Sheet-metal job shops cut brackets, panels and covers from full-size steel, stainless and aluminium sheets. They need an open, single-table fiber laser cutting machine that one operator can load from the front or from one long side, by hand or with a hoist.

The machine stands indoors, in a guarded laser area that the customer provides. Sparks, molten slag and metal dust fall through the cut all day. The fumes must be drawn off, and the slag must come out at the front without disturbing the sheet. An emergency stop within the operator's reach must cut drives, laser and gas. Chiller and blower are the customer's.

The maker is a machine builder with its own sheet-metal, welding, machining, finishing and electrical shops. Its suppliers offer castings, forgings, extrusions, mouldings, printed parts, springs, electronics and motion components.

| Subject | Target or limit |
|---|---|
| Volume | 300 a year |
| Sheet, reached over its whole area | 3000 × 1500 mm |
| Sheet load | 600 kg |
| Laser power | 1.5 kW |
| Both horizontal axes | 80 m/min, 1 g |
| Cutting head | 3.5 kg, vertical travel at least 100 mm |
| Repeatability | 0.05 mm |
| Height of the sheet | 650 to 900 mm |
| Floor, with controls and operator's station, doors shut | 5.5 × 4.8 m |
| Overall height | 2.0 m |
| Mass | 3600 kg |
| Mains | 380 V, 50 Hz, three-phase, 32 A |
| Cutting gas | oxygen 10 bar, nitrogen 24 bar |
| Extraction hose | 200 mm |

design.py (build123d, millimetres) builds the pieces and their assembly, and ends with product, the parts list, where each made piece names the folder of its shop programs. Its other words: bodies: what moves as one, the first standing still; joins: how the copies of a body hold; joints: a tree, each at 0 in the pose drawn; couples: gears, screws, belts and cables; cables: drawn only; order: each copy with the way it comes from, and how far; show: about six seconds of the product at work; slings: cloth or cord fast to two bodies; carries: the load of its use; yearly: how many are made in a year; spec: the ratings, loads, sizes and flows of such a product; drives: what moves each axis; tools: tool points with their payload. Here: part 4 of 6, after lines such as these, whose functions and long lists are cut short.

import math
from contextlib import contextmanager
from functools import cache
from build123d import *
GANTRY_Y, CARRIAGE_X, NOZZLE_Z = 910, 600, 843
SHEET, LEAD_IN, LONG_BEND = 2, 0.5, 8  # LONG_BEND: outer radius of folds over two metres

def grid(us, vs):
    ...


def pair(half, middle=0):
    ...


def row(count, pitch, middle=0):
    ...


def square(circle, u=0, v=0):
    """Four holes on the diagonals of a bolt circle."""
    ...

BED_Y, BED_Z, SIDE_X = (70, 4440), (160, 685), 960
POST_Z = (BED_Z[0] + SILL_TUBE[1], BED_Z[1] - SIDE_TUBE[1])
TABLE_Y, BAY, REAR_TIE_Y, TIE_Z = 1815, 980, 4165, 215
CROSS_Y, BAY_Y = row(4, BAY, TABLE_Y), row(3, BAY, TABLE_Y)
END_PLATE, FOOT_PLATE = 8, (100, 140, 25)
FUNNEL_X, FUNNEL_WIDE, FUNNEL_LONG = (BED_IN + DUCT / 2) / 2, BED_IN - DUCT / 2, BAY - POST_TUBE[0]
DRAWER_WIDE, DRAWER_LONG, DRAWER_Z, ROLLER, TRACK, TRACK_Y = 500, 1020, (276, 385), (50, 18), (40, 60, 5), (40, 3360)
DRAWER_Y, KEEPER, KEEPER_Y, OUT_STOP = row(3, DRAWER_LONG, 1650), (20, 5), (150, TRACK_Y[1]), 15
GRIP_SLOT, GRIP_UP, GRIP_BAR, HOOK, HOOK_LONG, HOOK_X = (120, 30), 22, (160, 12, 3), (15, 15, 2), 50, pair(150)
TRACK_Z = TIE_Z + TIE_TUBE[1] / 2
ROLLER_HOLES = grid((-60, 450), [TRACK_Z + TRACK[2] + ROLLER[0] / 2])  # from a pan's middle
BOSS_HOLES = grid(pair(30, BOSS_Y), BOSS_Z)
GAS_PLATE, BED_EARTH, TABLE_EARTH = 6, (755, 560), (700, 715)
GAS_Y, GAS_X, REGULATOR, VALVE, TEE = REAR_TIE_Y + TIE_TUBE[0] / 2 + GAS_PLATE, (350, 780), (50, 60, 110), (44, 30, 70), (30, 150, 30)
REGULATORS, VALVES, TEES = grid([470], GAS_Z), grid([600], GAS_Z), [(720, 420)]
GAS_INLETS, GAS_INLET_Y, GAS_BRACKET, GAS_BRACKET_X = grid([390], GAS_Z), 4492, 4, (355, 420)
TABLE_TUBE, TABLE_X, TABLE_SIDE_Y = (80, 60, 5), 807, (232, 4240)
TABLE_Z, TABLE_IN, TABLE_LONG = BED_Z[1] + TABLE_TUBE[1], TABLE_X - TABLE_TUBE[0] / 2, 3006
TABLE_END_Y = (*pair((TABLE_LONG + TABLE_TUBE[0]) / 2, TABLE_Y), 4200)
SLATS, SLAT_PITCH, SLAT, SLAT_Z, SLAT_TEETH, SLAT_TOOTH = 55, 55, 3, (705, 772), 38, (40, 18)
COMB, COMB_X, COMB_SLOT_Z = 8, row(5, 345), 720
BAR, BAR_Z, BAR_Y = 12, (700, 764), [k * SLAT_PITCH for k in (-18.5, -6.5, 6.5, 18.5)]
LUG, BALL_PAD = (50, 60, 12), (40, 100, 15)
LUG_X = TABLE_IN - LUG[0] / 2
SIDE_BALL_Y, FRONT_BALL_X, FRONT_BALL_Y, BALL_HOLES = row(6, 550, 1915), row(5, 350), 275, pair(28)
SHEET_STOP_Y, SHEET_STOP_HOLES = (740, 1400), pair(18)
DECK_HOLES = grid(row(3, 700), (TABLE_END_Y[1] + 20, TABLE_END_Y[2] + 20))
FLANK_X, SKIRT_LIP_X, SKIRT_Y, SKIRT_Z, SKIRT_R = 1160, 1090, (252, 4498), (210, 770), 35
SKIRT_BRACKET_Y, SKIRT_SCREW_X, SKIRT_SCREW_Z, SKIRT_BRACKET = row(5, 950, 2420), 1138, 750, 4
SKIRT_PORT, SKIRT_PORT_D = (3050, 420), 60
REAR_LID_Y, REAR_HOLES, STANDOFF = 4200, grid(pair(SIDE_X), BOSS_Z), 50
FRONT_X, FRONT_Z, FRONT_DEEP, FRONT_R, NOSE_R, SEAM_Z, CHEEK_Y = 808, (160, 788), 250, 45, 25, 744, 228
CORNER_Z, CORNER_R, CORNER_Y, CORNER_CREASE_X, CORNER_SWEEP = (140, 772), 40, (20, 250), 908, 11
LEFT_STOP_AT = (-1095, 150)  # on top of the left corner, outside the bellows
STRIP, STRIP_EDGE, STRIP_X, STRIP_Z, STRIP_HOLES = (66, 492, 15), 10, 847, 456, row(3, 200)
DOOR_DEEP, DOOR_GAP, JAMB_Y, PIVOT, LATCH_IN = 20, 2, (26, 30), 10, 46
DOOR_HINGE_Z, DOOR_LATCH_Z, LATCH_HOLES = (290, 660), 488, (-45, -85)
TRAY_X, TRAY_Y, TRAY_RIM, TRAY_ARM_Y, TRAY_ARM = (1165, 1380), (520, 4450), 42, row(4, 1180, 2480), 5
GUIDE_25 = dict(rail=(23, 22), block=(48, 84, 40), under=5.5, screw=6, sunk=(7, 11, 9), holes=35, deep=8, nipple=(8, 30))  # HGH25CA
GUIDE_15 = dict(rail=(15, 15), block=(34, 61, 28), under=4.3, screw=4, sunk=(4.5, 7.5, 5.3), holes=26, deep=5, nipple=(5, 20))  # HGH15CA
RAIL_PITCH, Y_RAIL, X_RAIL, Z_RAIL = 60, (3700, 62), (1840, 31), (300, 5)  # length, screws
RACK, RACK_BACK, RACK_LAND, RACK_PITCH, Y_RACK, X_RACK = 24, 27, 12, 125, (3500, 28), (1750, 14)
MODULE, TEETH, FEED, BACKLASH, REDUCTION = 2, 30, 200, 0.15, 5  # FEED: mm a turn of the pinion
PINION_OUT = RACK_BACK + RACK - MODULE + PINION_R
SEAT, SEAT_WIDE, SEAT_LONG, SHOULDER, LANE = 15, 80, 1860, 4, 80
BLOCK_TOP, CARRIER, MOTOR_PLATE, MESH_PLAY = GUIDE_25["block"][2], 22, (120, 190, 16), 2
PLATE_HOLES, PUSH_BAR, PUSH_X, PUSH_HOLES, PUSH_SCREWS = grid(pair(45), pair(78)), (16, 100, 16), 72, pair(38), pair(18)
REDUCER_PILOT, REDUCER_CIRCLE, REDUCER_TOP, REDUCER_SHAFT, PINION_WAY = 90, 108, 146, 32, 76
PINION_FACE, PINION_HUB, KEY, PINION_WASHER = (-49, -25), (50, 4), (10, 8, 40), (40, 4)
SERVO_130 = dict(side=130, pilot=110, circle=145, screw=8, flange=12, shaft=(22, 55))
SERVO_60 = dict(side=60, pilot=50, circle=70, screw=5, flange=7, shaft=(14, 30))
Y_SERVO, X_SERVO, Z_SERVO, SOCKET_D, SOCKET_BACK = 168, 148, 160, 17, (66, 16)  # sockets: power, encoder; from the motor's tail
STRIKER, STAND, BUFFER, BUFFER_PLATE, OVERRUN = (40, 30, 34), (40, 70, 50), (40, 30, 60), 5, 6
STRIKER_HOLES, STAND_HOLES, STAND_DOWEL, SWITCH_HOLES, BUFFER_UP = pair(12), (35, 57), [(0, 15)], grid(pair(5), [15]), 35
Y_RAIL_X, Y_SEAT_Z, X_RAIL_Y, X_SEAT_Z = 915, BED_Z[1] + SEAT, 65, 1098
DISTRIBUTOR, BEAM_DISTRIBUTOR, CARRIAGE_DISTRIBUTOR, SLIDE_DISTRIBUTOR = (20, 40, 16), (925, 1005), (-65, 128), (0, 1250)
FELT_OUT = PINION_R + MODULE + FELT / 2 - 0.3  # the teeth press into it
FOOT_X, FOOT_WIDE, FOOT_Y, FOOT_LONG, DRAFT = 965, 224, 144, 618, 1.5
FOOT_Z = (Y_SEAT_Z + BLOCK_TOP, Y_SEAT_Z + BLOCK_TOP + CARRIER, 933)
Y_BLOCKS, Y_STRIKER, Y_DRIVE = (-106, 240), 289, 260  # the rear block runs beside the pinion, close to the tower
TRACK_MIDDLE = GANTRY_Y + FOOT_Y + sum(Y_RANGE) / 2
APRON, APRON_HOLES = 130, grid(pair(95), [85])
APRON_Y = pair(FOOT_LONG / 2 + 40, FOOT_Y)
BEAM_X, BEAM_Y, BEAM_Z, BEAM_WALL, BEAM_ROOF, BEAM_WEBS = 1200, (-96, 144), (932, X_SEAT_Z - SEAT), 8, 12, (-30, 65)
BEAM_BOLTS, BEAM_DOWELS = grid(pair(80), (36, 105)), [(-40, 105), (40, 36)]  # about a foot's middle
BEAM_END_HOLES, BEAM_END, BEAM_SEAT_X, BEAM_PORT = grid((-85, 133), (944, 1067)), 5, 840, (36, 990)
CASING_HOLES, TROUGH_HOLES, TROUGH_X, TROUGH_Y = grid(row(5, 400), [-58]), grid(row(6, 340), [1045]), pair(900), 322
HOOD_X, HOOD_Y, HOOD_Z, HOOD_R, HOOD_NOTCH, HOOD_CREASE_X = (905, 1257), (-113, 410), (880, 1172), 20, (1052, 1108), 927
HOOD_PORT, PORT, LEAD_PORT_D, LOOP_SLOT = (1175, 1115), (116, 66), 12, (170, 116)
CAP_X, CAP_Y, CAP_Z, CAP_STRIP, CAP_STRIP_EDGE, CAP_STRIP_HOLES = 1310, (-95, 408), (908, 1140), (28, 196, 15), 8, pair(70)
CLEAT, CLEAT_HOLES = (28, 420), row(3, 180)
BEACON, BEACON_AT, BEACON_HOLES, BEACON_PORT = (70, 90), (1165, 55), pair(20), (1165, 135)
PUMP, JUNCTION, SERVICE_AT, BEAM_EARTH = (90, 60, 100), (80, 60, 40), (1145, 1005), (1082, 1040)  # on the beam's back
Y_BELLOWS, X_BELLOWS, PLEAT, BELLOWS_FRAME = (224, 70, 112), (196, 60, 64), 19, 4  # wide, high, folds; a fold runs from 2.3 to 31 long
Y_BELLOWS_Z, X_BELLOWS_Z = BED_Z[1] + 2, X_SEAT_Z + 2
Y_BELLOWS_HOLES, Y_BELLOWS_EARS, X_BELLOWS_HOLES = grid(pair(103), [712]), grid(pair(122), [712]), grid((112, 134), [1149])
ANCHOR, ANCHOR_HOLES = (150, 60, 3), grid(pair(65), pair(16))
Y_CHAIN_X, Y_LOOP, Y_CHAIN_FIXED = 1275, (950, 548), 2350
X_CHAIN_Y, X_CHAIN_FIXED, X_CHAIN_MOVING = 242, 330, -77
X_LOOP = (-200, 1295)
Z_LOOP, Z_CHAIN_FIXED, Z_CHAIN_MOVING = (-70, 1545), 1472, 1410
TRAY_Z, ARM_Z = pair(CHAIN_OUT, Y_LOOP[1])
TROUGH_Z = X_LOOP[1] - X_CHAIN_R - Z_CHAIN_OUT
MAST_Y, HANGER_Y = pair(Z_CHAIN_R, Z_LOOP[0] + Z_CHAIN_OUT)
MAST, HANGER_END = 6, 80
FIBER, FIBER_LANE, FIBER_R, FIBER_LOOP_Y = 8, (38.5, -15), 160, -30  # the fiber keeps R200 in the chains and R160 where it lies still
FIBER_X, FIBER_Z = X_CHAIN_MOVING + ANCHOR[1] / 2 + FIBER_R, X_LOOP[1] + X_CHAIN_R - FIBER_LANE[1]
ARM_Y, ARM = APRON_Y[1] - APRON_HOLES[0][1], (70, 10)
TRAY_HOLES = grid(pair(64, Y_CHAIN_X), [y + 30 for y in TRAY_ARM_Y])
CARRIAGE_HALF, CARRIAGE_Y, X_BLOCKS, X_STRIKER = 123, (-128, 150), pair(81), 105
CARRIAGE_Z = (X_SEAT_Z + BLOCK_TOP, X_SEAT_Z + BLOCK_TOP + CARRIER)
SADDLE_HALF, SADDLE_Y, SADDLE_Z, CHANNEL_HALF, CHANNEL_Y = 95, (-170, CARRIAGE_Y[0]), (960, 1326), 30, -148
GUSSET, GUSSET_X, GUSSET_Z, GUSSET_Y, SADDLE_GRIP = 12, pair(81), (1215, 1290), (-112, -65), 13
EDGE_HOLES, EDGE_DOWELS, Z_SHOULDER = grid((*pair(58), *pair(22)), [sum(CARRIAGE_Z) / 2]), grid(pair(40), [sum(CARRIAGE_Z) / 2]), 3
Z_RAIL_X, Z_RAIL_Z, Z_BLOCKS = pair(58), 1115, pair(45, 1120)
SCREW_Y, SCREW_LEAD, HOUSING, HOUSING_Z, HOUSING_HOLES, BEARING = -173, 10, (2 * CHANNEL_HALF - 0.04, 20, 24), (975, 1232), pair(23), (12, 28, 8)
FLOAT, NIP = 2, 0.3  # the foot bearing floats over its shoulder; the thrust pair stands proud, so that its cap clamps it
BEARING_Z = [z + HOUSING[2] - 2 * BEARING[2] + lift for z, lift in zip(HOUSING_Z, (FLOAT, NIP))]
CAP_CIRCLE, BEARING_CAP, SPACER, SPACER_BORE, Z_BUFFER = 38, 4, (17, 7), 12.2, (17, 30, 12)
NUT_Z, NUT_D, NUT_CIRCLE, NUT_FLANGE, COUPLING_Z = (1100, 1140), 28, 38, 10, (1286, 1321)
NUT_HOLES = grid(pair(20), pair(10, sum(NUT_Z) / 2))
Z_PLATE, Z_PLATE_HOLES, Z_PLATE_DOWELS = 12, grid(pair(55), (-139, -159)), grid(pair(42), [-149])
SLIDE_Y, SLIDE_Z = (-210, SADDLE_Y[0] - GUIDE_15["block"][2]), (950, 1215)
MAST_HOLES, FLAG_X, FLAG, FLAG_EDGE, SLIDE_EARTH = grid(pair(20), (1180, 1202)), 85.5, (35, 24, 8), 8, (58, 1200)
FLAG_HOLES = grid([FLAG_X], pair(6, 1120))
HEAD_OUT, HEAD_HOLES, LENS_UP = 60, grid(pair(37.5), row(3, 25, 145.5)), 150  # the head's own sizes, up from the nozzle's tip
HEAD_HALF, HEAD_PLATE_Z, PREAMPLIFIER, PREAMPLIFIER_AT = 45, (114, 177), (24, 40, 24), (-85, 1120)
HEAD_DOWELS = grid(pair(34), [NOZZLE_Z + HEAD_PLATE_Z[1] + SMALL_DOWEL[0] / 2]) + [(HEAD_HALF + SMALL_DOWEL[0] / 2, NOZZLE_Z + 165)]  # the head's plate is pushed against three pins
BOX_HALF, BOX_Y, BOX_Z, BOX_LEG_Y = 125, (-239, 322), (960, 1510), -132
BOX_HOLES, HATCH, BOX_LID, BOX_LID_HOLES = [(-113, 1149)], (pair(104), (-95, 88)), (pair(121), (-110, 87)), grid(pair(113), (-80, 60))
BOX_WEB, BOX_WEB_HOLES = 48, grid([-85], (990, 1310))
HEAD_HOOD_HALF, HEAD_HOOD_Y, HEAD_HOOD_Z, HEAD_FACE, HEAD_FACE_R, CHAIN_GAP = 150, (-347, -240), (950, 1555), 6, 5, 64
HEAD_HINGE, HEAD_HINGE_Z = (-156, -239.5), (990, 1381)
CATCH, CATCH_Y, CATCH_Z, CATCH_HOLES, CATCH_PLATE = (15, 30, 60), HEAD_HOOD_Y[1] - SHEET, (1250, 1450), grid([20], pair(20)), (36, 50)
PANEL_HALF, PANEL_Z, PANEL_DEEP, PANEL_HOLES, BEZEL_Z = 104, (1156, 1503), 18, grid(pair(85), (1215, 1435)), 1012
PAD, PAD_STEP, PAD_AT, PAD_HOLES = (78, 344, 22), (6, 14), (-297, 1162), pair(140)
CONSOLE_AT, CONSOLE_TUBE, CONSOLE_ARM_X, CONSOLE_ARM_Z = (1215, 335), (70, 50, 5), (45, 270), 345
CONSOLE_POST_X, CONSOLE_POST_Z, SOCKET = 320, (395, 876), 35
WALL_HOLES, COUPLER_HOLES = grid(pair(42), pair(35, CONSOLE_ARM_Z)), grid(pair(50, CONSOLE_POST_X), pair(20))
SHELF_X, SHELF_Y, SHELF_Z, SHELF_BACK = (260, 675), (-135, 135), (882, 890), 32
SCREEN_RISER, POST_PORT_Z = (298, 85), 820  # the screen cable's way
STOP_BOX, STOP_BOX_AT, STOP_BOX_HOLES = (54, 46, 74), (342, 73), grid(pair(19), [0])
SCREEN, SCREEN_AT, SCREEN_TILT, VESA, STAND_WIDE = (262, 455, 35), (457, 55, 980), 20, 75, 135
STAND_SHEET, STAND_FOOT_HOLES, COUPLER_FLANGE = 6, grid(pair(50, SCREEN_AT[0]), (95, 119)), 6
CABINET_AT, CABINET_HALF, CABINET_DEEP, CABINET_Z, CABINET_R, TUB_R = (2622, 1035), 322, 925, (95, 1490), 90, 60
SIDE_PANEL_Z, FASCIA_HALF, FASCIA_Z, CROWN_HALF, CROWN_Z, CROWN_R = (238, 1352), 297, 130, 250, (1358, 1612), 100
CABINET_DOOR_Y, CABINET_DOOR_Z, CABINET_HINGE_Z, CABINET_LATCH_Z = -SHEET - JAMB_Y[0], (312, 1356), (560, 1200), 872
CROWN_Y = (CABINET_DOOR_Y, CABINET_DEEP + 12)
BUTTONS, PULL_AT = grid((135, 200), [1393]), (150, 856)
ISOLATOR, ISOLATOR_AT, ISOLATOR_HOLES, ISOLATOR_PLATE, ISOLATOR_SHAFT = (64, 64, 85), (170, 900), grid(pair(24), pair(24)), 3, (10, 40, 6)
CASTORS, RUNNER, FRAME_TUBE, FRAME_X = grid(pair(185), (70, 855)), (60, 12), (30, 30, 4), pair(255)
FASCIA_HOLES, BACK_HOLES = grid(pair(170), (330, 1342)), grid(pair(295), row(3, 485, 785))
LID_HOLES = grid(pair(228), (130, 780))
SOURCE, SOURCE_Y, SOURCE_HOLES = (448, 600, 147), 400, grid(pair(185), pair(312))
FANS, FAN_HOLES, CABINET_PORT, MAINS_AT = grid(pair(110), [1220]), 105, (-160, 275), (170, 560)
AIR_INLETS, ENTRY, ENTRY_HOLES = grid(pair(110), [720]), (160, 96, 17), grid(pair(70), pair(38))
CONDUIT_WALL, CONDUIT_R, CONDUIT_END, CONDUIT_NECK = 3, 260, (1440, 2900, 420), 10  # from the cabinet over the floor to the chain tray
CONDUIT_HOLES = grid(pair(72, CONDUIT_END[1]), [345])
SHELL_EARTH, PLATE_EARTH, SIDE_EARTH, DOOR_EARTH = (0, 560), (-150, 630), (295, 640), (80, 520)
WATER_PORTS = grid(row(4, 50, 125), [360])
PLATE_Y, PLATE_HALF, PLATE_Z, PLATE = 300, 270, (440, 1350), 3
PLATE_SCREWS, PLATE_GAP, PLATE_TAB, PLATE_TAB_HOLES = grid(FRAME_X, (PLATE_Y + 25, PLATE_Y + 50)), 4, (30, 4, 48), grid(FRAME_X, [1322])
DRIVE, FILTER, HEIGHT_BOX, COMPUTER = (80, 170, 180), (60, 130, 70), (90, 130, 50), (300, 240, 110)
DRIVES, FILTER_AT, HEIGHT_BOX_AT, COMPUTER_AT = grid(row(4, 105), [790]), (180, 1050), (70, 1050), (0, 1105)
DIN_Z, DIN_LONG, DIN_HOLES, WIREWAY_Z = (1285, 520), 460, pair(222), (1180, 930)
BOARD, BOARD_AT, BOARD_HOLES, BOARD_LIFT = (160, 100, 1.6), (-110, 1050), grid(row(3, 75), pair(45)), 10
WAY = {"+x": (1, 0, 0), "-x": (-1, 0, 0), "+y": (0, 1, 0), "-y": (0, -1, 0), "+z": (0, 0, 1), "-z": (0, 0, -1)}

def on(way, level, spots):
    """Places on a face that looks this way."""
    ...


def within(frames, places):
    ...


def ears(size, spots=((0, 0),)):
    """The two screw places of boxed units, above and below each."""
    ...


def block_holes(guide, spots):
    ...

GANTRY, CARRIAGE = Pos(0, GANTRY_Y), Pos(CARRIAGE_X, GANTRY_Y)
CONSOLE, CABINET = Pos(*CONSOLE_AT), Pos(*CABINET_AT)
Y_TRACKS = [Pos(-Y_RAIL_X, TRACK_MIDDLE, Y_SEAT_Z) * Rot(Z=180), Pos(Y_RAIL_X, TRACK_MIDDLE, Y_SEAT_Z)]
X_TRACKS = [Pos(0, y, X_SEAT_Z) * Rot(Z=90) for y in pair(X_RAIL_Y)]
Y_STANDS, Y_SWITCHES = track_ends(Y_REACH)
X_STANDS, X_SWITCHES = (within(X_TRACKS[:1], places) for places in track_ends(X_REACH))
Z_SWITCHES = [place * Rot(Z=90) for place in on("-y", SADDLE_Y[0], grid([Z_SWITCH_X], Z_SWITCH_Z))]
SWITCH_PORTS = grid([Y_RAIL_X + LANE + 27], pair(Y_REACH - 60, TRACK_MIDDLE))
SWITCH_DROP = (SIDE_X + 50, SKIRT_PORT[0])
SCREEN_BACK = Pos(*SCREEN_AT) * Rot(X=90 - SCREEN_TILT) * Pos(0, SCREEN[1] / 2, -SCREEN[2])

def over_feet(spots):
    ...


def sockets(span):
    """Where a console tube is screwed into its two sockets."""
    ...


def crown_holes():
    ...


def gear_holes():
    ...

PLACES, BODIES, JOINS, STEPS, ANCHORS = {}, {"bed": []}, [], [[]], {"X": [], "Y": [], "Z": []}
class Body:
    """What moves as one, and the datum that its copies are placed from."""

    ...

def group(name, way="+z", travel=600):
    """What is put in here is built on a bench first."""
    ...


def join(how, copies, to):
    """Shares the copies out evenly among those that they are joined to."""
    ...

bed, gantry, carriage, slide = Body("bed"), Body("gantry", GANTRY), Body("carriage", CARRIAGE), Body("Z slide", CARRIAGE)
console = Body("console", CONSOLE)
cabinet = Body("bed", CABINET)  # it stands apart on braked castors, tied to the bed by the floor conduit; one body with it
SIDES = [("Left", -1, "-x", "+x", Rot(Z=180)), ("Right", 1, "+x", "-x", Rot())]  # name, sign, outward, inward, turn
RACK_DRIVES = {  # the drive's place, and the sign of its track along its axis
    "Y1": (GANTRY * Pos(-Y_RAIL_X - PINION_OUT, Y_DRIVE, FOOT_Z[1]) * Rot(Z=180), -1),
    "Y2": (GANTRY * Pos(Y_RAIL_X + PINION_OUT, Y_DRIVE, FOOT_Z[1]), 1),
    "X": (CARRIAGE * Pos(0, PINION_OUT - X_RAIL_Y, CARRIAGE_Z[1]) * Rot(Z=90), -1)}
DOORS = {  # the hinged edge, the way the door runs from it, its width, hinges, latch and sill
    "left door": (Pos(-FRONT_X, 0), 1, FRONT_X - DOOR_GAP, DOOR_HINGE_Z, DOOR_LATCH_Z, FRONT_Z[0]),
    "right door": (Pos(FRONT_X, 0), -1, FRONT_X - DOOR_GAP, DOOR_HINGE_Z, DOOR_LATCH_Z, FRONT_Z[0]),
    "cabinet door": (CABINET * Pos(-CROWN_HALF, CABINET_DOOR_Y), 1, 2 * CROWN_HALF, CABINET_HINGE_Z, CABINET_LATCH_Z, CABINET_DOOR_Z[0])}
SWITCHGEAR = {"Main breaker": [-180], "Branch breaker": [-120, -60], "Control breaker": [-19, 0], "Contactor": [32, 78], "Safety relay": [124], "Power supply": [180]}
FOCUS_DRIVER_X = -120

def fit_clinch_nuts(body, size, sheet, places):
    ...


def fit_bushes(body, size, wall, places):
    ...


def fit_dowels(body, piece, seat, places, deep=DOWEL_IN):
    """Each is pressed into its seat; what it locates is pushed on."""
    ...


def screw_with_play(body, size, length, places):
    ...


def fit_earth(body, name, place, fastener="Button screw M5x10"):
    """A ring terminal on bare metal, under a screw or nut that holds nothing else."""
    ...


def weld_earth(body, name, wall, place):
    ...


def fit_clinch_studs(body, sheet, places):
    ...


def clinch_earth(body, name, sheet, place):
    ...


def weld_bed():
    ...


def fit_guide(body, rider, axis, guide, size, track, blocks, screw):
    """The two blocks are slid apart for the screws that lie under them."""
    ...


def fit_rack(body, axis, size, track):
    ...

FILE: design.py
def fit_buffers(body, seats, stands):
    fit_dowels(body, "Dowel", seats, within(stands, on("+z", 0, STAND_DOWEL)))
    body.put("Buffer stand", stands)
    body.screw("Cap screw M8x40", within(stands, on("+z", STAND[2] - 22, grid([0], STAND_HOLES))))
    for place in within(stands, on("-y", 0, [(0, BUFFER_UP)])):
        body.put("Buffer", [place], travel=60)
        body.put("Cap screw M8x20", [place * Pos(0, 0, BUFFER_PLATE)], travel=80)


def fit_strikers(body, carrier, places):
    """The dowel takes the blow."""
    fit_dowels(body, "Small dowel", carrier, within(places, on("-z", 0, [(0, 0)])))
    body.put("Striker", places, "-z")
    body.screw("Cap screw M6x25", within(places, on("+z", CARRIER - 8, grid(STRIKER_HOLES, [0]))))


def fit_felt(body, places):
    body.put("Felt axle", places, travel=60, along_with=body.add("Felt wheel", places))


def fit_switches(body, places):
    body.put("Limit switch", places)
    body.screw("Cap screw M3x16", within(places, on("+z", 10, SWITCH_HOLES)))


def fit_cased(body, piece, size, places):
    body.put(piece, places)
    body.screw("Button screw M5x10", within(places, on("+z", 2, ears(size))))


def fit_anchor(body, axis, place, sheet=0):
    """On thin sheet its screws take nuts."""
    ANCHORS[axis] += body.put("Chain anchor", [place], travel=60)
    body.screw("Button screw M5x12", within([place], on("+z", ANCHOR[2], ANCHOR_HOLES)))
    if sheet:
        body.put("Locknut M5", within([place], on("-z", -sheet, ANCHOR_HOLES)), travel=15)


def fit_bulkheads(body, piece, nut, places, sheet=SHEET):
    body.put(piece, places, travel=60)
    body.put(nut, within(places, on("-z", -sheet, [(0, 0)])), travel=25)


def fit_stop_box(body, place, screw, thick):
    """Screwed on from below, through a plate this thick."""
    body.put("Stop box", [place], along_with=body.add("Stop box button", within([place], on("-y", -STOP_BOX[1] / 2, [(0, STOP_BOX[2] - STOP_BOX[0] / 2)]))))
    body.screw(screw, within([place], on("-z", -thick, STOP_BOX_HOLES)))


def dress_bed():
    for track, (hand, side, *_) in zip(Y_TRACKS, SIDES):
        fit_guide(bed, gantry, "Y", GUIDE_25, Y_RAIL, track, [Pos(side * Y_RAIL_X, y, Y_SEAT_Z) * Rot(Z=turn) for y, turn in zip(Y_BLOCKS, (0, 180))], "Cap screw M6x25")
        fit_rack(bed, "Y", Y_RACK, track)
    beams = ["Left side beam-1", "Right side beam-1"]
    fit_buffers(bed, beams, within(Y_TRACKS, Y_STANDS))
    fit_switches(bed, within(Y_TRACKS, Y_SWITCHES)[1:])
    for beam, side, ports in zip(beams, (-1, 1), (SWITCH_PORTS[:1], SWITCH_PORTS)):
        for way, level, spots in (("+z", BED_Z[1], ports), ("-z", POST_Z[1], [SWITCH_DROP])):
            fit_bushes(bed, "Small", [beam], on(way, level, [(side * x, y) for x, y in spots]))
    fit_bulkheads(bed, "Bulkhead", "Bulkhead nut", on("+y", GAS_INLET_Y, GAS_INLETS), GAS_BRACKET)
    for piece, size, spots in (("Gas regulator", REGULATOR, REGULATORS), ("Gas valve", VALVE, VALVES), ("Gas tee", TEE, TEES)):
        fit_cased(bed, piece, size, on("+y", GAS_Y, spots))
    fit_earth(bed, "bed", *on("+y", GAS_Y, [BED_EARTH]))


def fit_table():
    middle = TABLE_Z - TABLE_TUBE[1] / 2
    with group("table"):
        sides = [bed.put(f"{hand} table side", [Pos(side * TABLE_X, 0, middle)])[0] for hand, side, *_ in SIDES]
        ends = bed.put("Table front", [Pos(0, TABLE_END_Y[0], middle)]) + bed.put("Deck bearer", [Pos(0, y, middle) for y in TABLE_END_Y[1:]])
        join("weld", bed.put("Table lug", on("+z", BED_Z[1] + LUG[2] / 2, grid(pair(LUG_X), CROSS_Y))), sides)
        combs = bed.put("Comb", on("+z", BED_Z[1], grid(COMB_X, [TABLE_Y])))
        bars = bed.put("Table bar", [Pos(0, TABLE_Y + y, COMB_SLOT_Z) for y in BAR_Y])
        for side, end in zip(sides, ends):
            join("weld", ends + bars, [side])
            join("weld", combs, [end])
        weld_earth(bed, "table", ends[2:], *on("+y", TABLE_SIDE_Y[1], [TABLE_EARTH]))
    screw_with_play(bed, 8, 30, on("+z", BED_Z[1] + LUG[2], grid(pair(LUG_X), CROSS_Y)))
    slats = bed.put("Slat", on("+z", COMB_SLOT_Z, grid([0], row(SLATS, SLAT_PITCH, TABLE_Y))))
    for comb in combs:
        join("rests", slats, [comb])
    pads = [Pos(x, FRONT_BALL_Y, TABLE_Z + BALL_PAD[2]) * Rot(Z=90) for x in FRONT_BALL_X]
    bed.put("Ball pad", pads)
    for balls, screw in ((on("+z", TABLE_Z, grid(pair(TABLE_X), SIDE_BALL_Y)), "Button screw M5x10"), (pads, "Button screw M5x25")):
        bed.put("Ball unit", balls)
        bed.screw(screw, within(balls, on("+z", 2, grid([0], BALL_HOLES))))
    stops = [Pos(TABLE_X, y, TABLE_Z) * Rot(Z=180) for y in SHEET_STOP_Y]
    bed.put("Sheet stop", stops)
    bed.screw("Button screw M5x10", within(stops, on("+z", 3, grid([0], SHEET_STOP_HOLES))))
    bed.put("Deck", [Pos(0, 0, TABLE_Z)])
    bed.screw("Button screw M5x10", on("+z", TABLE_Z + SHEET, DECK_HOLES))

def fit_gantry():
    sole, deck, top = FOOT_Z
    feet = []
    for hand, side, *_ in SIDES:
        with group(f"{hand} foot"):
            feet += gantry.put(f"{hand} gantry foot", [Pos(side * FOOT_X, 0)])
            fit_strikers(gantry, feet[-1:], on("+z", sole, grid([side * (Y_RAIL_X + LANE)], pair(Y_STRIKER, FOOT_Y))))
            fit_felt(gantry, on("-z", sole, [(side * (Y_RAIL_X + PINION_OUT), Y_DRIVE + FELT_OUT)]))
        gantry.screw("Cap screw M6x20", on("+z", deck - 8, block_holes(GUIDE_25, grid([side * Y_RAIL_X], Y_BLOCKS))))
    fit_dowels(gantry, "Dowel", feet, on("+z", top, over_feet(BEAM_DOWELS)), 12)
    with group("beam"):
        beam = gantry.put("Beam")
        for track, y in zip(X_TRACKS, pair(X_RAIL_Y)):
            fit_guide(gantry, carriage, "X", GUIDE_25, X_RAIL, track, [Pos(x, y, X_SEAT_Z) * Rot(Z=turn) for x, turn in zip(X_BLOCKS, (-90, 90))], "Cap screw M6x25")
        fit_rack(gantry, "X", X_RACK, X_TRACKS[0])
        gantry.put("Beam casing", way="-y")
        gantry.screw("Button screw M5x10", on("-z", BEAM_Z[0] - SHEET, CASING_HOLES))
        gantry.put("Trough", way="+y")
        gantry.screw("Button screw M5x10", on("+y", BEAM_Y[1] + SHEET, TROUGH_HOLES))
        fit_cased(gantry, "Oil pump", PUMP, on("+y", BEAM_Y[1], [(-SERVICE_AT[0], SERVICE_AT[1])]))
        fit_cased(gantry, "Junction box", JUNCTION, on("+y", BEAM_Y[1], [SERVICE_AT]))
        fit_cased(gantry, "Oil distributor", DISTRIBUTOR, on("+y", BEAM_Y[1], grid(pair(BEAM_DISTRIBUTOR[0]), BEAM_DISTRIBUTOR[1:])))
        fit_earth(gantry, "beam", on("+y", BEAM_Y[1], [BEAM_EARTH])[0] * Rot(Z=180))
        for hand, side, out, *_ in SIDES:
            plate = gantry.put("Beam end plate", [Pos(side * (BEAM_X + BEAM_END / 2), 0)], out)
            fit_bushes(gantry, "Large", plate, on(out, side * (BEAM_X + BEAM_END), [BEAM_PORT]))
            gantry.screw("Standoff", on(out, side * (BEAM_X + BEAM_END), BEAM_END_HOLES))
    gantry.put("Cap screw M10x25", on("+z", BEAM_Z[0] + BEAM_WALL, over_feet(BEAM_BOLTS)))
    fit_bushes(gantry, "Small", beam, on("+z", BEAM_Z[1], over_feet(BEAM_BOLTS[2:3])))
    fit_buffers(gantry, beam, X_STANDS)
    fit_switches(gantry, X_SWITCHES)


def fit_plugs(body, motor, frame, length, turn):
    sockets = on("+x", frame["side"] / 2 + 1, [(0, length - back) for back in SOCKET_BACK])
    body.put("Motor plug", [motor * socket * Rot(Z=turn) for socket in sockets], travel=12)


def fit_ball_screw():
    spindle, axis = Body("Z screw", CARRIAGE), Pos(0, SCREW_Y)

    def at(z):
        return [axis * Pos(0, 0, z)]

    with group("ball screw", "-y"):
        screw = spindle.put("Ball screw", [axis], along_with=slide.add("Ball nut", at(NUT_Z[1])))
        slide.put("Nut housing", at(NUT_Z[0]), "-z")
        slide.screw("Cap screw M5x20", on("+z", NUT_Z[1] + NUT_FLANGE, square(NUT_CIRCLE, 0, SCREW_Y)))
        foot, top = HOUSING_Z[0] + HOUSING[2], HOUSING_Z[1] + HOUSING[2] + NIP
        join("glue", carriage.put("Z buffer", at(foot + BEARING_CAP), "-z"), carriage.put("Bearing cap", at(foot), "-z"))
        inner = spindle.add("Foot bearing inner", at(BEARING_Z[0]))
        outer = carriage.put("Foot bearing outer", at(BEARING_Z[0]), "-z", along_with=join("press", inner, screw))  # k5 journals
        spindle.put("Bearing locknut", on("-z", BEARING_Z[0], [(0, SCREW_Y)]))
        join("press", outer, carriage.put("Bearing housing", at(HOUSING_Z[0]), "-z"))  # a push fit in H7 that floats as the screw warms
        rings = [carriage.put("Z buffer", at(HOUSING_Z[1] - k * Z_BUFFER[2]))[0] for k in (2, 1)]
        housing = carriage.put("Bearing housing", at(HOUSING_Z[1]))
        join("glue", rings, rings[1:] + housing)
        for z in (BEARING_Z[1], BEARING_Z[1] + BEARING[2]):
            inner = spindle.add("Thrust bearing inner", at(z))
            join("press", carriage.put("Thrust bearing outer", at(z), along_with=join("press", inner, screw)), housing)  # a push fit in H7, clamped by the cap
        carriage.put("Bearing cap", at(top))
        for z in (foot, top):
            carriage.screw("Cap screw M4x12", on("+z", z + BEARING_CAP, square(CAP_CIRCLE, 0, SCREW_Y)))
        spindle.put("Screw spacer", at(top))
        spindle.put("Bearing locknut", at(top + SPACER[1]))
        join("clamp", spindle.put("Coupling", at(COUPLING_Z[0])), screw)
    carriage.screw("Cap screw M5x50", on("-y", SCREW_Y - HOUSING[1] + 6, grid(HOUSING_HOLES, [z + HOUSING[2] / 2 for z in HOUSING_Z])))


def fit_carriage():
    low, top = CARRIAGE_Z
    with group("carriage plate"):
        plate = carriage.put("Carriage plate")
        fit_strikers(carriage, plate, [Pos(x, LANE - X_RAIL_Y, low) * Rot(Z=90) for x in pair(X_STRIKER)])
        fit_felt(carriage, on("-z", low, [(FELT_OUT, PINION_OUT - X_RAIL_Y)]))
        carriage.put("Gusset", [Pos(x, 0) for x in GUSSET_X])
        carriage.screw("Cap screw M6x25", on("-z", low + 8, grid(GUSSET_X, GUSSET_Y)))
    carriage.screw("Cap screw M6x20", on("+z", top - 8, block_holes(GUIDE_25, grid(X_BLOCKS, pair(X_RAIL_Y)))))
    fit_dowels(carriage, "Small dowel", plate, on("-y", CARRIAGE_Y[0], EDGE_DOWELS))
    saddle = carriage.put("Saddle", way="-y")
    carriage.screw("Cap screw M6x25", on("-y", SADDLE_Y[1] - SADDLE_GRIP, EDGE_HOLES + grid(GUSSET_X, GUSSET_Z)))
    for x in Z_RAIL_X:
        fit_guide(carriage, slide, "Z", GUIDE_15, Z_RAIL, *on("-y", SADDLE_Y[0], [(x, Z_RAIL_Z)]), on("-y", SADDLE_Y[0], grid([x], Z_BLOCKS)), "Cap screw M4x20")
    fit_switches(carriage, Z_SWITCHES)
    fit_ball_screw()
    fit_dowels(carriage, "Small dowel", saddle, on("+z", SADDLE_Z[1], Z_PLATE_DOWELS))
    carriage.put("Z motor plate", [Pos(0, SCREW_Y, SADDLE_Z[1])])
    carriage.screw("Cap screw M6x25", on("+z", SADDLE_Z[1] + Z_PLATE, Z_PLATE_HOLES))
    motor = Pos(0, SCREW_Y, SADDLE_Z[1] + Z_PLATE) * Rot(Z=90)
    carriage.put("Z servo", [motor], along_with=join("clamp", Body("Z screw", CARRIAGE).add("Z rotor", [motor]), ["Coupling-1"]))
    carriage.screw("Cap screw M5x16", within([motor], on("+z", SERVO_60["flange"], square(SERVO_60["circle"]))))
    fit_plugs(carriage, motor, SERVO_60, Z_SERVO, 180)
    with group("slide", "-y"):
        fit_dowels(slide, "Small dowel", slide.put("Z slide"), on("-y", SLIDE_Y[0], HEAD_DOWELS))
        slide.put("Z flag", [Pos(FLAG_X, SLIDE_Y[1], sum(Z_BLOCKS) / 2)], "+y")
        slide.screw("Cap screw M4x12", on("-y", SLIDE_Y[0] + 4.2, FLAG_HOLES))
    slide.screw("Cap screw M4x12", on("-y", SLIDE_Y[0] + 4.2, block_holes(GUIDE_15, grid(Z_RAIL_X, Z_BLOCKS))))
    slide.screw("Cap screw M5x16", on("-y", SLIDE_Y[0] + 6, NUT_HOLES))
    fit_earth(slide, "slide", on("-y", SLIDE_Y[0], [SLIDE_EARTH])[0] * Rot(Z=180))
    slide.put("Chain mast", way="-y")
    slide.screw("Cap screw M5x16", on("-y", SLIDE_Y[0] - MAST, MAST_HOLES))
    fit_cased(slide, "Oil distributor", DISTRIBUTOR, on("-y", SLIDE_Y[0] - MAST, [SLIDE_DISTRIBUTOR]))
    fit_cased(slide, "Preamplifier", PREAMPLIFIER, on("-y", SLIDE_Y[0], [PREAMPLIFIER_AT]))
    fit_anchor(slide, "Z", *on("-y", MAST_Y, [(0, Z_CHAIN_MOVING)]))
    tip = [Pos(0, SLIDE_Y[0] - HEAD_OUT, NOZZLE_Z)]
    lens = Body("focus lens", CARRIAGE).add("Focus lens", within(tip, [Pos(0, 0, LENS_UP)]))
    head = slide.put("Cutting head", tip, "-y", along_with=lens + slide.add("Ceramic ring", tip) + slide.add("Nozzle", tip))
    slide.screw("Cap screw M5x16", within(tip, on("-y", HEAD_OUT - 5, HEAD_HOLES)))
    join("clamp", slide.put("Fiber plug", within(tip, [Pos(0, 0, 345)])), head)  # the QBH socket's locking ring


def fit_rack_drive(name, carrier, along, length, motor_turn, plug_turn):
    """along: how far the pinion stands from its rack's middle, which sets its teeth."""
    (place, sign), axis = RACK_DRIVES[name], name[0]
    fixed, rotor = Body(carrier, place), Body(f"{name} rotor", place)
    pinion, motor = Body(f"{name} pinion", place * Rot(Z=sign * along * 360 / FEED)), Pos(0, 0, REDUCER_TOP) * Rot(Z=motor_turn)
    with group(f"{name} drive"):
        hub = rotor.add("Reducer input")
        fixed.put("Reducer housing", along_with=hub + pinion.add("Reducer output"))
        fixed.put("Motor plate", way="-z")
        fixed.screw("Cap screw M8x20", on("-z", 9, square(REDUCER_CIRCLE)))
        pinion.put("Key", way=tuple(Plane(pinion.datum).x_dir), travel=20)
        pinion.put(f"{axis} pinion", way="-z")
        pinion.put("Pinion washer", on("-z", PINION_FACE[0], [(0, 0)]))
        pinion.screw("Cap screw M10x25", on("-z", PINION_FACE[0] - PINION_WASHER[1], [(0, 0)]))
        fixed.put(f"{axis} servo", [motor], along_with=join("clamp", rotor.add(f"{axis} rotor", [motor]), hub))
        fixed.screw("Cap screw M8x25", within([motor], on("+z", SERVO_130["flange"], square(SERVO_130["circle"]))))
        fit_plugs(fixed, motor, SERVO_130, length, plug_turn)
    fixed.screw("Washer M8", on("+z", MOTOR_PLATE[2], PLATE_HOLES))
    fixed.screw("Cap screw M8x35", on("+z", MOTOR_PLATE[2] + 1.6, PLATE_HOLES))
    fixed.put("Push bar", [Pos(PUSH_X, 0)], tuple(Plane(place).x_dir), 100)
    fixed.screw("Cap screw M6x30", on("+z", PUSH_BAR[2], grid([PUSH_X], PUSH_HOLES)))
    for piece, x in (("Set screw M6x25", MOTOR_PLATE[0] / 2 + 25), ("Thin nut M6", PUSH_X + PUSH_BAR[0] / 2)):
        fixed.screw(piece, on("+x", x, grid(PUSH_SCREWS, [PUSH_BAR[2] / 2])))


def fit_y_bellows():
    for hand, side, *_ in SIDES:
        x = side * FOOT_X
        for end, way, anchor, start, apron in (("Front", "+y", BED_Y[0] + BELLOWS_FRAME, BED_Y[0] - GANTRY_Y, Pos(x, APRON_Y[0])), ("Rear", "-y", BED_Y[1] - BELLOWS_FRAME, APRON_Y[1], Pos(x, APRON_Y[1]) * Rot(Z=180))):
            with group(f"{hand} {end.lower()} bellows", [[side * 0.01, 0, 90], [side * 400, 0, 0]]):
                gantry.put(f"{end} Y bellows", [Pos(x, start, Y_BELLOWS_Z)])
                gantry.put("Apron", [apron])
                gantry.screw("Button screw M4x6", within([apron], on("+y", SHEET, Y_BELLOWS_HOLES)))
            bed.put("Cap screw M4x12", on(way, anchor, [(x + u, z) for u, z in Y_BELLOWS_EARS]), [[0, 20 * WAY[way][1], 0], [-4 * side, 0, 0], [0, 0, 200]])
            if (hand, end) == ("Right", "Rear"):
                with group("chain arm", "+y"):
                    gantry.put("Chain arm", [Pos(x, ARM_Y, FOOT_Z[1] + SHEET)])
                    fit_anchor(gantry, "Y", *on("-z", ARM_Z, [(Y_CHAIN_X, ARM_Y)]))
                gantry.screw("Cap screw M6x40", within([apron], on("+z", ARM_Z + ARM[1], APRON_HOLES)))
            else:
                gantry.screw("Button screw M6x12", within([apron], on("+z", FOOT_Z[1] + SHEET, APRON_HOLES)))


def cover_carriage():
    hinges = [Pos(*HEAD_HINGE, z) for z in HEAD_HINGE_Z]
    fit_cased(carriage, "Oil distributor", DISTRIBUTOR, [Pos(*CARRIAGE_DISTRIBUTOR, CARRIAGE_Z[1]) * Rot(Z=90)])
    with group("carriage box"):
        walls = carriage.put("Left box side") + carriage.put("Right box side")
        hanger = join("weld", carriage.put("Chain hanger", [Pos(0, HANGER_Y, Z_CHAIN_FIXED)]), walls[:1])
        web = join("weld", carriage.put("Box web", [Pos(0, SADDLE_Y[0])]), walls[:1])
        roof = carriage.put("Box roof")
        join("weld", walls + hanger + web, roof)
        join("weld", carriage.put("Hood hinge pin", hinges, "-x"), walls[:1])
        fit_clinch_nuts(carriage, 4, roof, on("-z", BOX_Z[1] - SHEET, BOX_LID_HOLES))
        fit_anchor(carriage, "Z", *on("-y", HANGER_Y, [(0, Z_CHAIN_FIXED)]))
        anchor = [on("-z", BOX_Z[1] - SHEET, [(X_CHAIN_MOVING, X_CHAIN_Y)])[0] * Rot(Z=90)]
        fit_clinch_studs(carriage, roof, within(anchor, on("+z", 0, ANCHOR_HOLES)))
        ANCHORS["X"] += carriage.put("Chain anchor", anchor, travel=60)
        carriage.put("Locknut M5", within(anchor, on("+z", ANCHOR[2], ANCHOR_HOLES)), travel=15)
        loop = on("-x", CARRIAGE_HALF, [(FIBER_LOOP_Y, FIBER_Z - FIBER_R)])
        join("glue", carriage.put("Fiber clip", within(loop, [Rot(Z=-turn) * Pos(0, FIBER_R) for turn in (0, 90, 180)]), travel=30), walls[1:])
        catches = [Pos(CARRIAGE_HALF, CATCH_Y, z) for z in CATCH_Z]  # they hold 32 Nm; 1 g in X and Y together asks 10
        carriage.put("Hood catch", catches, "-x", 30)
        carriage.screw("Button screw M4x8", within(catches, on("+x", SHEET, CATCH_HOLES)))
    screw_with_play(carriage, 5, 12, on("-y", SADDLE_Y[0] - SHEET, BOX_WEB_HOLES))
    for hand, side, out, inward, turn in SIDES:
        carriage.screw("Button screw M5x10", on(out, side * BOX_HALF, BOX_HOLES))
        carriage.put(f"{hand} X bellows", [Pos(BEAM_X - CARRIAGE_X if side > 0 else -BOX_HALF, 0, X_BELLOWS_Z) * Rot(Z=90)], [[0, 0, 70], [0, -300, 0]] if side > 0 else "+z")
        carriage.screw("Cap screw M5x16", on(out, side * (BOX_HALF + BELLOWS_FRAME), X_BELLOWS_HOLES))
        gantry.screw("Button screw M5x10", on(inward, side * (BEAM_X - BELLOWS_FRAME), X_BELLOWS_HOLES))
    carriage.put("Box lid", [Pos(0, 0, BOX_Z[1])])
    carriage.screw("Button screw M4x8", on("+z", BOX_Z[1] + SHEET, BOX_LID_HOLES))
    join("clamp", ANCHORS["Z"], slide.put("Z chain", [Location(Plane((0, *Z_LOOP), WAY["-z"], WAY["+x"]))], "+z"))
    fit_anchor(gantry, "X", Pos(X_CHAIN_FIXED, X_CHAIN_Y, TROUGH_Z) * Rot(Z=90), SHEET)
    join("clamp", ANCHORS["X"], carriage.put("X chain", on("-y", X_CHAIN_Y, [(X_LOOP[0] - CARRIAGE_X, X_LOOP[1])]), [[-450, 0, 0], [0, 0, 500]]))
    hood, (front, back) = Body("head hood", CARRIAGE), HEAD_HOOD_Y
    with group("head hood", [[0, 0, 22], [0, -600, 0]]):
        shell = hood.put("Head hood")
        backs = join("weld", hood.put("Head hood back", [Pos(0, back - SHEET / 2) * turn for *_, turn in SIDES], "+y"), shell)
        join("weld", hood.put("Head hood face", [Pos(0, front)], "-y"), shell)
        join("weld", hood.put("Hood hinge cap", hinges, "-x"), shell)
        join("glue", hood.put("Catch plate", [Pos(CARRIAGE_HALF - CATCH[0], CATCH_Y, z) for z in CATCH_Z], [[0, -5, 0], [-60, 0, 0], [0, 60, 0]]), backs[1:])
        bezel = hood.put("Window bezel", [Pos(0, front)], "-y")
        hood.put("Face panel", [Pos(0, front - SHEET)], "-y")
        hood.screw("Tapping screw 4.2x19", on("+y", front + HEAD_FACE, PANEL_HOLES))
        join("glue", hood.put("Window", [Pos(0, front - SHEET)], "-y"), bezel)
        for hand, side, out, inward, turn in SIDES:
            hood.put("Side pad", on(out, side * HEAD_HOOD_HALF, [PAD_AT]))
            hood.screw("Tapping screw 4.2x13", on(inward, side * (HEAD_HOOD_HALF - SHEET), [(PAD_AT[0], PAD_AT[1] + v) for v in PAD_HOLES]))


def cover_gantry():
    for hand, side, out, inward, turn in SIDES:
        cap = Pos(side * HOOD_X[1], sum(CAP_Y) / 2, sum(CAP_Z) / 2) * turn
        with group(f"{hand} end hood", out):
            shell = gantry.put(f"{hand} end hood")
            cleat = gantry.put("Cap cleat", [cap], out)
            rear = gantry.put("Hood rear", [Pos(0, HOOD_Y[1] - SHEET / 2) * turn], "+y")
            join("weld", gantry.put(f"{hand} hood front", way="-y") + rear + cleat, shell)
            fit_clinch_nuts(gantry, 4, cleat, within([cap], on("+z", (CAP_Z[0] - CAP_Z[1]) / 2 + SHEET + 3, grid([17], CLEAT_HOLES))))
            join("clamp", gantry.put("Port trim", [on("+y", HOOD_Y[1], [(side * HOOD_X[0], HOOD_PORT[1])])[0] * Rot(Z=90 + 90 * side)], inward, 400), rear)
            if side > 0:
                gantry.put("Beacon", [Pos(*BEACON_AT, HOOD_Z[1])])
                gantry.screw("Button screw M4x8", on("-z", HOOD_Z[1] - SHEET, [(BEACON_AT[0] + u, BEACON_AT[1]) for u in BEACON_HOLES]))
                gantry.put("Lead grommet", on("+z", HOOD_Z[1], [BEACON_PORT]), travel=30)
        gantry.screw("Button screw M6x12", on(out, side * HOOD_X[1], BEAM_END_HOLES[:2]) + on(out, side * (HOOD_X[1] + 3), BEAM_END_HOLES[2:]))
        with group(f"{hand} end cap", out):
            shell, middle = gantry.put("End cap", [cap]), side * (HOOD_X[1] + CAP_X) / 2
            for piece, way, y in (("Cap front", "-y", CAP_Y[0] + SHEET / 2), ("Cap rear", "+y", CAP_Y[1] - SHEET / 2)):
                join("weld", gantry.put(piece, [Pos(side * HOOD_X[1], y, sum(CAP_Z) / 2) * turn], way), shell)
            gantry.put("Cap strip", on("-y", CAP_Y[0], [(middle, sum(CAP_Z) / 2)]))
            gantry.screw("Button screw M4x10", on("+y", CAP_Y[0] + SHEET, [(middle, sum(CAP_Z) / 2 + v) for v in CAP_STRIP_HOLES]))
        gantry.screw("Button screw M4x8", within([cap], on("-z", (CAP_Z[0] - CAP_Z[1]) / 2, grid([17], CLEAT_HOLES))))


def hang_door(name):
    edge, runs, wide, hinges, latch_z, sill = DOORS[name]
    leaf, frame, latch = Body(name, edge), Body("bed", edge), Body(f"{name} latch", edge)
    pivots, spindle = [Pos(runs * PIVOT, PIVOT, z) for z in hinges], on("-y", 0, [(runs * (wide - LATCH_IN), latch_z)])
    corners = [(0, runs)] + [(wide, -1)] * (name == "cabinet door")
    with group(name, "-y"):
        pan = leaf.put(name.capitalize())
        join("weld", leaf.put("Cabinet door corner" if len(corners) > 1 else "Door corner", [Pos(x, (DOOR_DEEP + SHEET) / 2, sill) * Rot(Z=90 - 90 * way) for x, way in corners], "+y"), pan)
        join("weld", leaf.put("Hinge pin", pivots, "+y", along_with=frame.add("Hinge eye", pivots)), pan)
        if name == "cabinet door":
            weld_earth(leaf, name, pan, *on("+y", SHEET, [DOOR_EARTH]))
        leaf.put("Latch body", spindle, along_with=latch.add("Latch lever", spindle))
        leaf.screw("Button screw M4x8", within(spindle, on("-z", -SHEET, grid([0], LATCH_HOLES))))
    frame.put("Locknut M6", on("+y", JAMB_Y[1], [(runs * PIVOT, z - 10) for z in hinges]), travel=15)
    behind = "+y" if name == "cabinet door" else [[0, 220, 0], [0, 0, -400], [0, -400, 0]]  # a fitter opens the door for these two
    latch.put("Latch cam", within(spindle, [Pos(0, 0, -JAMB_Y[1]) * Rot(Z=90 - 90 * runs)]), behind, 60)
    latch.put("Button screw M5x10", within(spindle, on("-z", -JAMB_Y[1] - 3, [(0, 0)])), behind, 60)


def cover_bed():
    for hand, side, out, inward, turn in SIDES:
        with group(f"{hand} skirt", [[36, 0, 0], [0, 0, 115], [400, 0, 0]] if side > 0 else out):
            panel = bed.put(f"{hand} skirt")
            fit_clinch_nuts(bed, 5, panel, on(out, side * (SKIRT_LIP_X + SHEET), grid(SKIRT_BRACKET_Y, [SKIRT_SCREW_Z])))
            fit_clinch_nuts(bed, 5, panel, on("+z", SKIRT_Z[0] + SHEET, grid([side * SKIRT_SCREW_X], SKIRT_BRACKET_Y)))
        screw_with_play(bed, 5, 12, on(inward, side * (SKIRT_LIP_X - SKIRT_BRACKET), grid(SKIRT_BRACKET_Y, [SKIRT_SCREW_Z])))
        screw_with_play(bed, 5, 12, on("-z", SKIRT_Z[0] - SKIRT_BRACKET, grid([side * SKIRT_SCREW_X], SKIRT_BRACKET_Y)))
    bed.put("Skirt grommet", on("+x", FLANK_X, [SKIRT_PORT]), travel=30)
    bed.put("Chain tray", [Pos(0, 0, TRAY_Z)], "+x")
    bed.screw("Button screw M5x8", on("+z", TRAY_Z, TRAY_HOLES))
    fit_y_bellows()
    fit_anchor(bed, "Y", Pos(Y_CHAIN_X, Y_CHAIN_FIXED, TRAY_Z) * Rot(Z=180), SHEET)
    join("clamp", ANCHORS["Y"], gantry.put("Y chain", on("+x", Y_CHAIN_X, [(Y_LOOP[0] - GANTRY_Y, Y_LOOP[1])]), "-y", 2500))
    with group("rear cover", [[0, 80, 0], [0, 0, 900]]):
        panel = bed.put("Rear panel", [Pos(0, SKIRT_Y[1])])
        join("weld", bed.put("Rear lid", [Pos(0, REAR_LID_Y, SKIRT_Z[1])], "-y"), panel)
    bed.screw("Button screw M6x12", on("+y", SKIRT_Y[1] + SHEET, REAR_HOLES))


def fit_pan(drawer):
    middle = sum(DRAWER_Z) / 2
    with group(drawer.name, "-y", 3300):
        pan = drawer.put("Drawer")
        ends = join("weld", drawer.put("Drawer end", [Pos(0, y, middle) for y in pair((DRAWER_LONG - SHEET) / 2)]), pan)
        bars = grid([0], pair((DRAWER_LONG - GRIP_BAR[1]) / 2 - SHEET))
        join("weld", drawer.put("Drawer grip", on("+z", middle + GRIP_UP + (GRIP_SLOT[1] + GRIP_BAR[1]) / 2 - GRIP_BAR[2], bars)), ends)
        hooks = grid(HOOK_X, [DRAWER_LONG / 2 - SHEET + HOOK[0] / 2 - HOOK[2]])
        join("weld", drawer.put("Drawer hook", on("-z", DRAWER_Z[1] + HOOK[2], hooks), "+z"), ends[-1:])
        for _, edge, out, inward, _ in SIDES:
            drawer.put("Roller", on(out, edge * DRAWER_WIDE / 2, ROLLER_HOLES))
            drawer.screw("Locknut M10", on(inward, edge * (DRAWER_WIDE / 2 - SHEET), ROLLER_HOLES))


def fit_drawer(hand, x):
    for k in (3, 2, 1):
        fit_pan(Body(f"{hand} pan {k}", Pos(x, DRAWER_Y[k - 1])))
    stops = grid(pair(DRAWER_WIDE / 2 + ROLLER[1] + TRACK[2] + 2 - OUT_STOP, x), [TRACK_Y[0] + OUT_STOP])
    bed.screw("Cap screw M10x25", on("+z", TRACK_Z + TRACK[2], stops))  # their heads stop the rollers
    bed.put("Locknut M10", on("-z", TRACK_Z, stops), travel=30)


def cover_front():
    for hand, side, out, inward, turn in SIDES:
        with group(f"{hand} corner", "-y"):
            face = bed.put(f"{hand} corner face")
            join("weld", bed.put("Corner wrap", [Pos(0, 0, sum(CORNER_Z) / 2) * Rot(Y=90 - 90 * side)], "+y"), face)
            bed.put("Front strip", [on("-y", CORNER_Y[0], [(side * STRIP_X, STRIP_Z)])[0] * Rot(Z=90 - 90 * side)])
            bed.screw("Button screw M4x10", on("+y", CORNER_Y[0] + SHEET, [(side * STRIP_X, STRIP_Z + v) for v in STRIP_HOLES]))
            if side < 0:
                fit_stop_box(bed, Pos(*LEFT_STOP_AT, CORNER_Z[1]) * Rot(Z=-90), "Button screw M4x10", SHEET)  # its button faces left
    with group("front box", "-y"):
        frame = bed.put("Door frame")
        join("weld", bed.put("Front pan", [Pos(0, 0, FRONT_Z[0])], "+y"), frame)
        cheeks = join("weld", bed.put("Front cheek", [Pos(x, 0) for x in pair(FRONT_X - SHEET / 2)]), frame)
        join("weld", cheeks + frame, bed.put("Front hood"))
    for hand, side, out, inward, turn in SIDES:
        bed.screw("Button screw M6x12", on(inward, side * (FRONT_X - SHEET), BOSS_HOLES))
    join("glue", bed.put("Door cushion", on("-y", JAMB_Y[0], [(0, DOOR_LATCH_Z)])), frame)
    for hand, side, *_ in SIDES:
        fit_drawer(hand.lower(), side * FUNNEL_X)
        hang_door(f"{hand.lower()} door")


def fit_console():
    wall, axis = Body("bed", CONSOLE), [Pos(0, 0, CONSOLE_ARM_Z)]
    wall.put("Wall joint", axis, "+x", along_with=console.add("Swivel", axis))
    wall.screw("Cap screw M8x25", on("+x", FLANK_X - CONSOLE_AT[0] + 10, WALL_HOLES))
    console.put("Console arm", axis, "+x")
    console.put("Elbow", way="+x")
    post = console.put("Console post", [Pos(CONSOLE_POST_X, 0)])
    fit_bushes(console, "Large", post, on("+y", CONSOLE_TUBE[1] / 2, [(CONSOLE_POST_X, POST_PORT_Z)]))
    with group("desk"):
        shelf = console.put("Shelf", [Pos(0, 0, SHELF_Z[0])])
        console.put("Top coupler", way="-z")
        console.screw("Button screw M6x12", on("-z", SHELF_Z[0] - COUPLER_FLANGE, COUPLER_HOLES))
        fit_stop_box(console, Pos(*STOP_BOX_AT, SHELF_Z[1]), "Cap screw M4x20", SHELF_Z[1] - SHELF_Z[0])
        console.put("Screen stand")
        console.screw("Button screw M6x16", on("-z", SHELF_Z[0], STAND_FOOT_HOLES))
        console.put("Screen", [SCREEN_BACK], along_with=console.add("Screen glass", [SCREEN_BACK]))
        console.screw("Cap screw M4x12", within([SCREEN_BACK], on("-z", -STAND_SHEET, grid(pair(VESA / 2), pair(VESA / 2)))))
    console.screw("Button screw M5x12", on("+y", 32, grid(sockets(CONSOLE_ARM_X), [CONSOLE_ARM_Z]) + grid([CONSOLE_POST_X], sockets(CONSOLE_POST_Z))))
    join("rests", console.put("Keyboard", [Pos(SHELF_X[0] + 175, -65, SHELF_Z[1])]) + console.put("Mouse", [Pos(SHELF_X[1] - 45, -60, SHELF_Z[1])]), shelf)


def fit_mounting_plate():
    def at(spots, up=0):
        return on("-y", PLATE_Y - up, spots)

    with group("mounting plate", "+x", 700):
        plate = cabinet.put("Mounting plate", [Pos(0, PLATE_Y)])
        fit_clinch_nuts(cabinet, 5, plate, on("+y", PLATE_Y + PLATE, gear_holes()))
        fit_clinch_nuts(cabinet, 5, plate, at(ears(COMPUTER, [COMPUTER_AT])))
        fit_earth(cabinet, "mounting plate", *at([PLATE_EARTH]))
        rails = cabinet.put("DIN rail", at(grid([0], DIN_Z)))
        cabinet.screw("Button screw M5x8", at(grid(DIN_HOLES, DIN_Z), 1))
        cabinet.put("Wireway", at(grid([0], WIREWAY_Z)))
        cabinet.put("Button screw M5x8", at(grid(pair(180), WIREWAY_Z), 2))
        for piece, size, spots in (("Servo drive", DRIVE, DRIVES), ("Mains filter", FILTER, [FILTER_AT]), ("Height controller", HEIGHT_BOX, [HEIGHT_BOX_AT])):
            fit_cased(cabinet, piece, size, at(spots))
        spots = [(BOARD_AT[0] + u, BOARD_AT[1] + v) for u, v in BOARD_HOLES]
        cabinet.screw("Board spacer", at(spots))
        cabinet.put("Terminal board", at([BOARD_AT], BOARD_LIFT))
        cabinet.screw("Cap screw M3x6", at(spots, BOARD_LIFT + BOARD[2]))
        fit_cased(cabinet, "Computer", COMPUTER, on("+y", PLATE_Y + PLATE, [COMPUTER_AT]))
    cabinet.screw("Button screw M4x8", on("+z", PLATE_Z[0] + PLATE, PLATE_SCREWS))
    screw_with_play(cabinet, 5, 12, at(PLATE_TAB_HOLES, PLATE_TAB[1]))
    for piece, xs in SWITCHGEAR.items():
        join("snap", cabinet.put(piece, at(grid(xs, DIN_Z[:1])), travel=150), rails[:1])
    for piece, x in (("Terminal strip", 80), ("Focus driver", FOCUS_DRIVER_X)):
        join("snap", cabinet.put(piece, at([(x, DIN_Z[1])]), travel=150), rails[1:])

def build_cabinet():
    (low, top), deep = CABINET_Z, CABINET_DEEP
    tub = cabinet.put("Cabinet tub")
    join("weld", cabinet.put("Cabinet runner", [Pos(x, 0, low + SHEET) for x, y in CASTORS[::2]]), tub)
    shell = join("weld", cabinet.put("Cabinet shell"), tub)
    for hand, side, out, inward, turn in SIDES:
        rails = cabinet.put("Cabinet rail", [Pos(FRAME_X[side > 0], 0, z) for z in (PLATE_Z[0] - FRAME_TUBE[1] / 2, PLATE_Z[1] + PLATE_GAP + FRAME_TUBE[1] / 2)], out)
        join("weld", cabinet.put("Plate tab", [Pos(FRAME_X[side > 0], PLATE_Y, PLATE_Z[1] + PLATE_GAP)], out), rails[1:])
        join("weld", rails + cabinet.put("Cabinet shoulder", [Pos(side * (CABINET_HALF - SHEET / 2), 0)], out), shell)
        join("weld", cabinet.put("Panel keeper", [Pos(side * (CROWN_HALF - 2), SHEET, sum(PLATE_Z) / 2) * Rot(Y=90 - 90 * side)], out), shell)
    clinch_earth(cabinet, "shell", shell, *on("-y", deep - SHEET, [SHELL_EARTH]))
    entry = on("+y", deep, [CABINET_PORT])
    for places in (on("+y", SHEET, FASCIA_HOLES), on("-z", top - SHEET, crown_holes()), within(entry, on("-z", -SHEET, ENTRY_HOLES))):
        fit_clinch_nuts(cabinet, 5, shell, places)
    cabinet.put("Castor", on("+z", low, CASTORS), "-z", 60)
    floor = low + SHEET + RUNNER[1]
    cabinet.put("Laser source", [Pos(0, SOURCE_Y, floor)], [[0, 0, 135], [700, 0, 0]])
    cabinet.screw("Button screw M6x12", on("+z", floor + 3, [(x, SOURCE_Y + y) for x, y in SOURCE_HOLES]))
    fit_mounting_plate()
    for piece, places in (("Fan", on("-y", deep - SHEET, FANS)), ("Air filter", on("-y", deep - SHEET, AIR_INLETS))):
        cabinet.put(piece, places, travel=60)
        cabinet.screw("Button screw M4x10", within(places, on("-z", -SHEET, grid(pair(FAN_HOLES / 2), pair(FAN_HOLES / 2)))))
    fit_bulkheads(cabinet, "Bulkhead", "Bulkhead nut", on("+y", deep, WATER_PORTS))
    fit_bulkheads(cabinet, "Mains gland", "Gland nut", on("+y", deep, [MAINS_AT]))
    cabinet.put("Cable entry", entry, travel=30)
    knob, inside, handle = Body("isolator", CABINET), on("-y", deep - SHEET, [ISOLATOR_AT]), on("+y", deep, [ISOLATOR_AT])
    shaft = knob.add("Isolator shaft", inside)
    cabinet.put("Isolator", inside, travel=60, along_with=shaft)
    cabinet.put("Isolator plate", handle, travel=60)
    cabinet.screw("Cap screw M4x12", within(handle, on("+z", ISOLATOR_PLATE, ISOLATOR_HOLES)))
    join("press", knob.put("Isolator handle", handle, travel=60), shaft)
    fascia = cabinet.put("Fascia", way="-y", travel=1000)
    join("glue", cabinet.put("Door cushion", on("-y", -SHEET, [(CROWN_HALF - 4, CABINET_LATCH_Z)])), fascia)
    cabinet.screw("Button screw M5x8", on("-y", -SHEET, FASCIA_HOLES))
    with group("crown"):
        crown = cabinet.put("Crown")
        cheeks = [join("weld", cabinet.put("Crown cheek", [Pos(side * (CROWN_HALF - SHEET / 2), 0)], out), crown)[0] for hand, side, out, *_ in SIDES]
        for tie in cabinet.put("Crown tie", on("+z", top + SHEET, [(0, y) for x, y in crown_holes()[:2]]), "-z"):
            join("weld", cheeks, [tie])
        fit_clinch_nuts(cabinet, 4, crown, on("-z", CROWN_Z[1] - SHEET, LID_HOLES))
    cabinet.put("Button screw M5x12", on("+z", top + SHEET + 4, crown_holes()))
    cabinet.put("Button nut", on("+y", CROWN_Y[0] + SHEET, BUTTONS), "-z", 60)
    for piece, spot in zip(("Start button", "Stop button"), BUTTONS):
        button = cabinet.put(piece, on("-y", CROWN_Y[0], [spot]), travel=60)
        join("clamp", cabinet.put("Contact block", on("-y", CROWN_Y[0], [spot]), [[0, 40, 0], [0, 0, -200], [0, -300, 0]]), button)
    cabinet.put("Crown lid", [Pos(0, 0, CROWN_Z[1])])
    cabinet.screw("Button screw M4x8", on("+z", CROWN_Z[1] + SHEET, LID_HOLES))
    hang_door("cabinet door")
    for hand, side, out, inward, turn in SIDES:
        with group(f"{hand} cabinet side", out):
            panel = cabinet.put(f"{hand} cabinet side")
            clinch_earth(cabinet, f"{hand} side", panel, *on("-y", deep - 2 * SHEET, [(side * SIDE_EARTH[0], SIDE_EARTH[1])]))
            fit_clinch_nuts(cabinet, 5, panel, on("-y", deep - 2 * SHEET, [(x, z) for x, z in BACK_HOLES if x * side > 0]))
            cabinet.put("Pull", on(out, side * CABINET_HALF, [PULL_AT]))
            cabinet.screw("Button screw M4x8", on(inward, side * (CABINET_HALF - SHEET), grid(PULL_AT[:1], pair(45, PULL_AT[1]))))
    cabinet.screw("Button screw M5x10", on("+y", deep, BACK_HOLES))


def lay_conduit():
    bed.put("Floor conduit", way="+y", travel=100)
    cabinet.screw("Button screw M5x25", within(on("+y", CABINET_DEEP, [CABINET_PORT]), on("+z", ENTRY[2] + CONDUIT_WALL, ENTRY_HOLES)))
    bed.screw("Button screw M5x12", on("-x", TRAY_X[1] - SHEET, CONDUIT_HOLES))
    bed.put("Locknut M5", on("+x", TRAY_X[1] + CONDUIT_WALL, CONDUIT_HOLES), travel=15)


weld_bed()
bed.screw("Standoff", on("+y", BED_Y[1] + END_PLATE, REAR_HOLES))
dress_bed()
fit_table()
fit_gantry()
fit_carriage()
fit_rack_drive("Y1", "gantry", GANTRY_Y + Y_DRIVE - TRACK_MIDDLE, Y_SERVO, 90, 0)
fit_rack_drive("Y2", "gantry", GANTRY_Y + Y_DRIVE - TRACK_MIDDLE, Y_SERVO, 90, 180)
fit_rack_drive("X", "carriage", CARRIAGE_X, X_SERVO, -90, 0)
cover_bed()
cover_carriage()
cover_gantry()
cover_front()
fit_console()
with group("cabinet", "-y"):
    build_cabinet()
lay_conduit()

# ======== Cables and hoses. A route is a list of [body, point, direction].
CABLES = []


def spot(body, point, way):
    return [body.name, tuple((body.datum * Pos(*point)).position), WAY.get(way, way)]


def run(body, d, *corners):
    """A route from corner to corner, with bends of a little over three diameters."""
    points = [Vector(*corner) for corner in corners]
    points = [b for a, b in zip([None] + points, points) if a != b]
    ways = [(b - a).normalized() for a, b in zip(points, points[1:])]
    route = [(points[0], ways[0])]
    for point, before, after in zip(points[1:], ways, ways[1:]):
        back = 3.2 * d * math.tan(math.radians(before.get_angle(after)) / 2)
        route += [(point - before * back, before), (point + after * back, after)] * (back > 0.1)
    return [spot(body, tuple(point), tuple(way)) for point, way in route + [(points[-1], ways[-1])]]
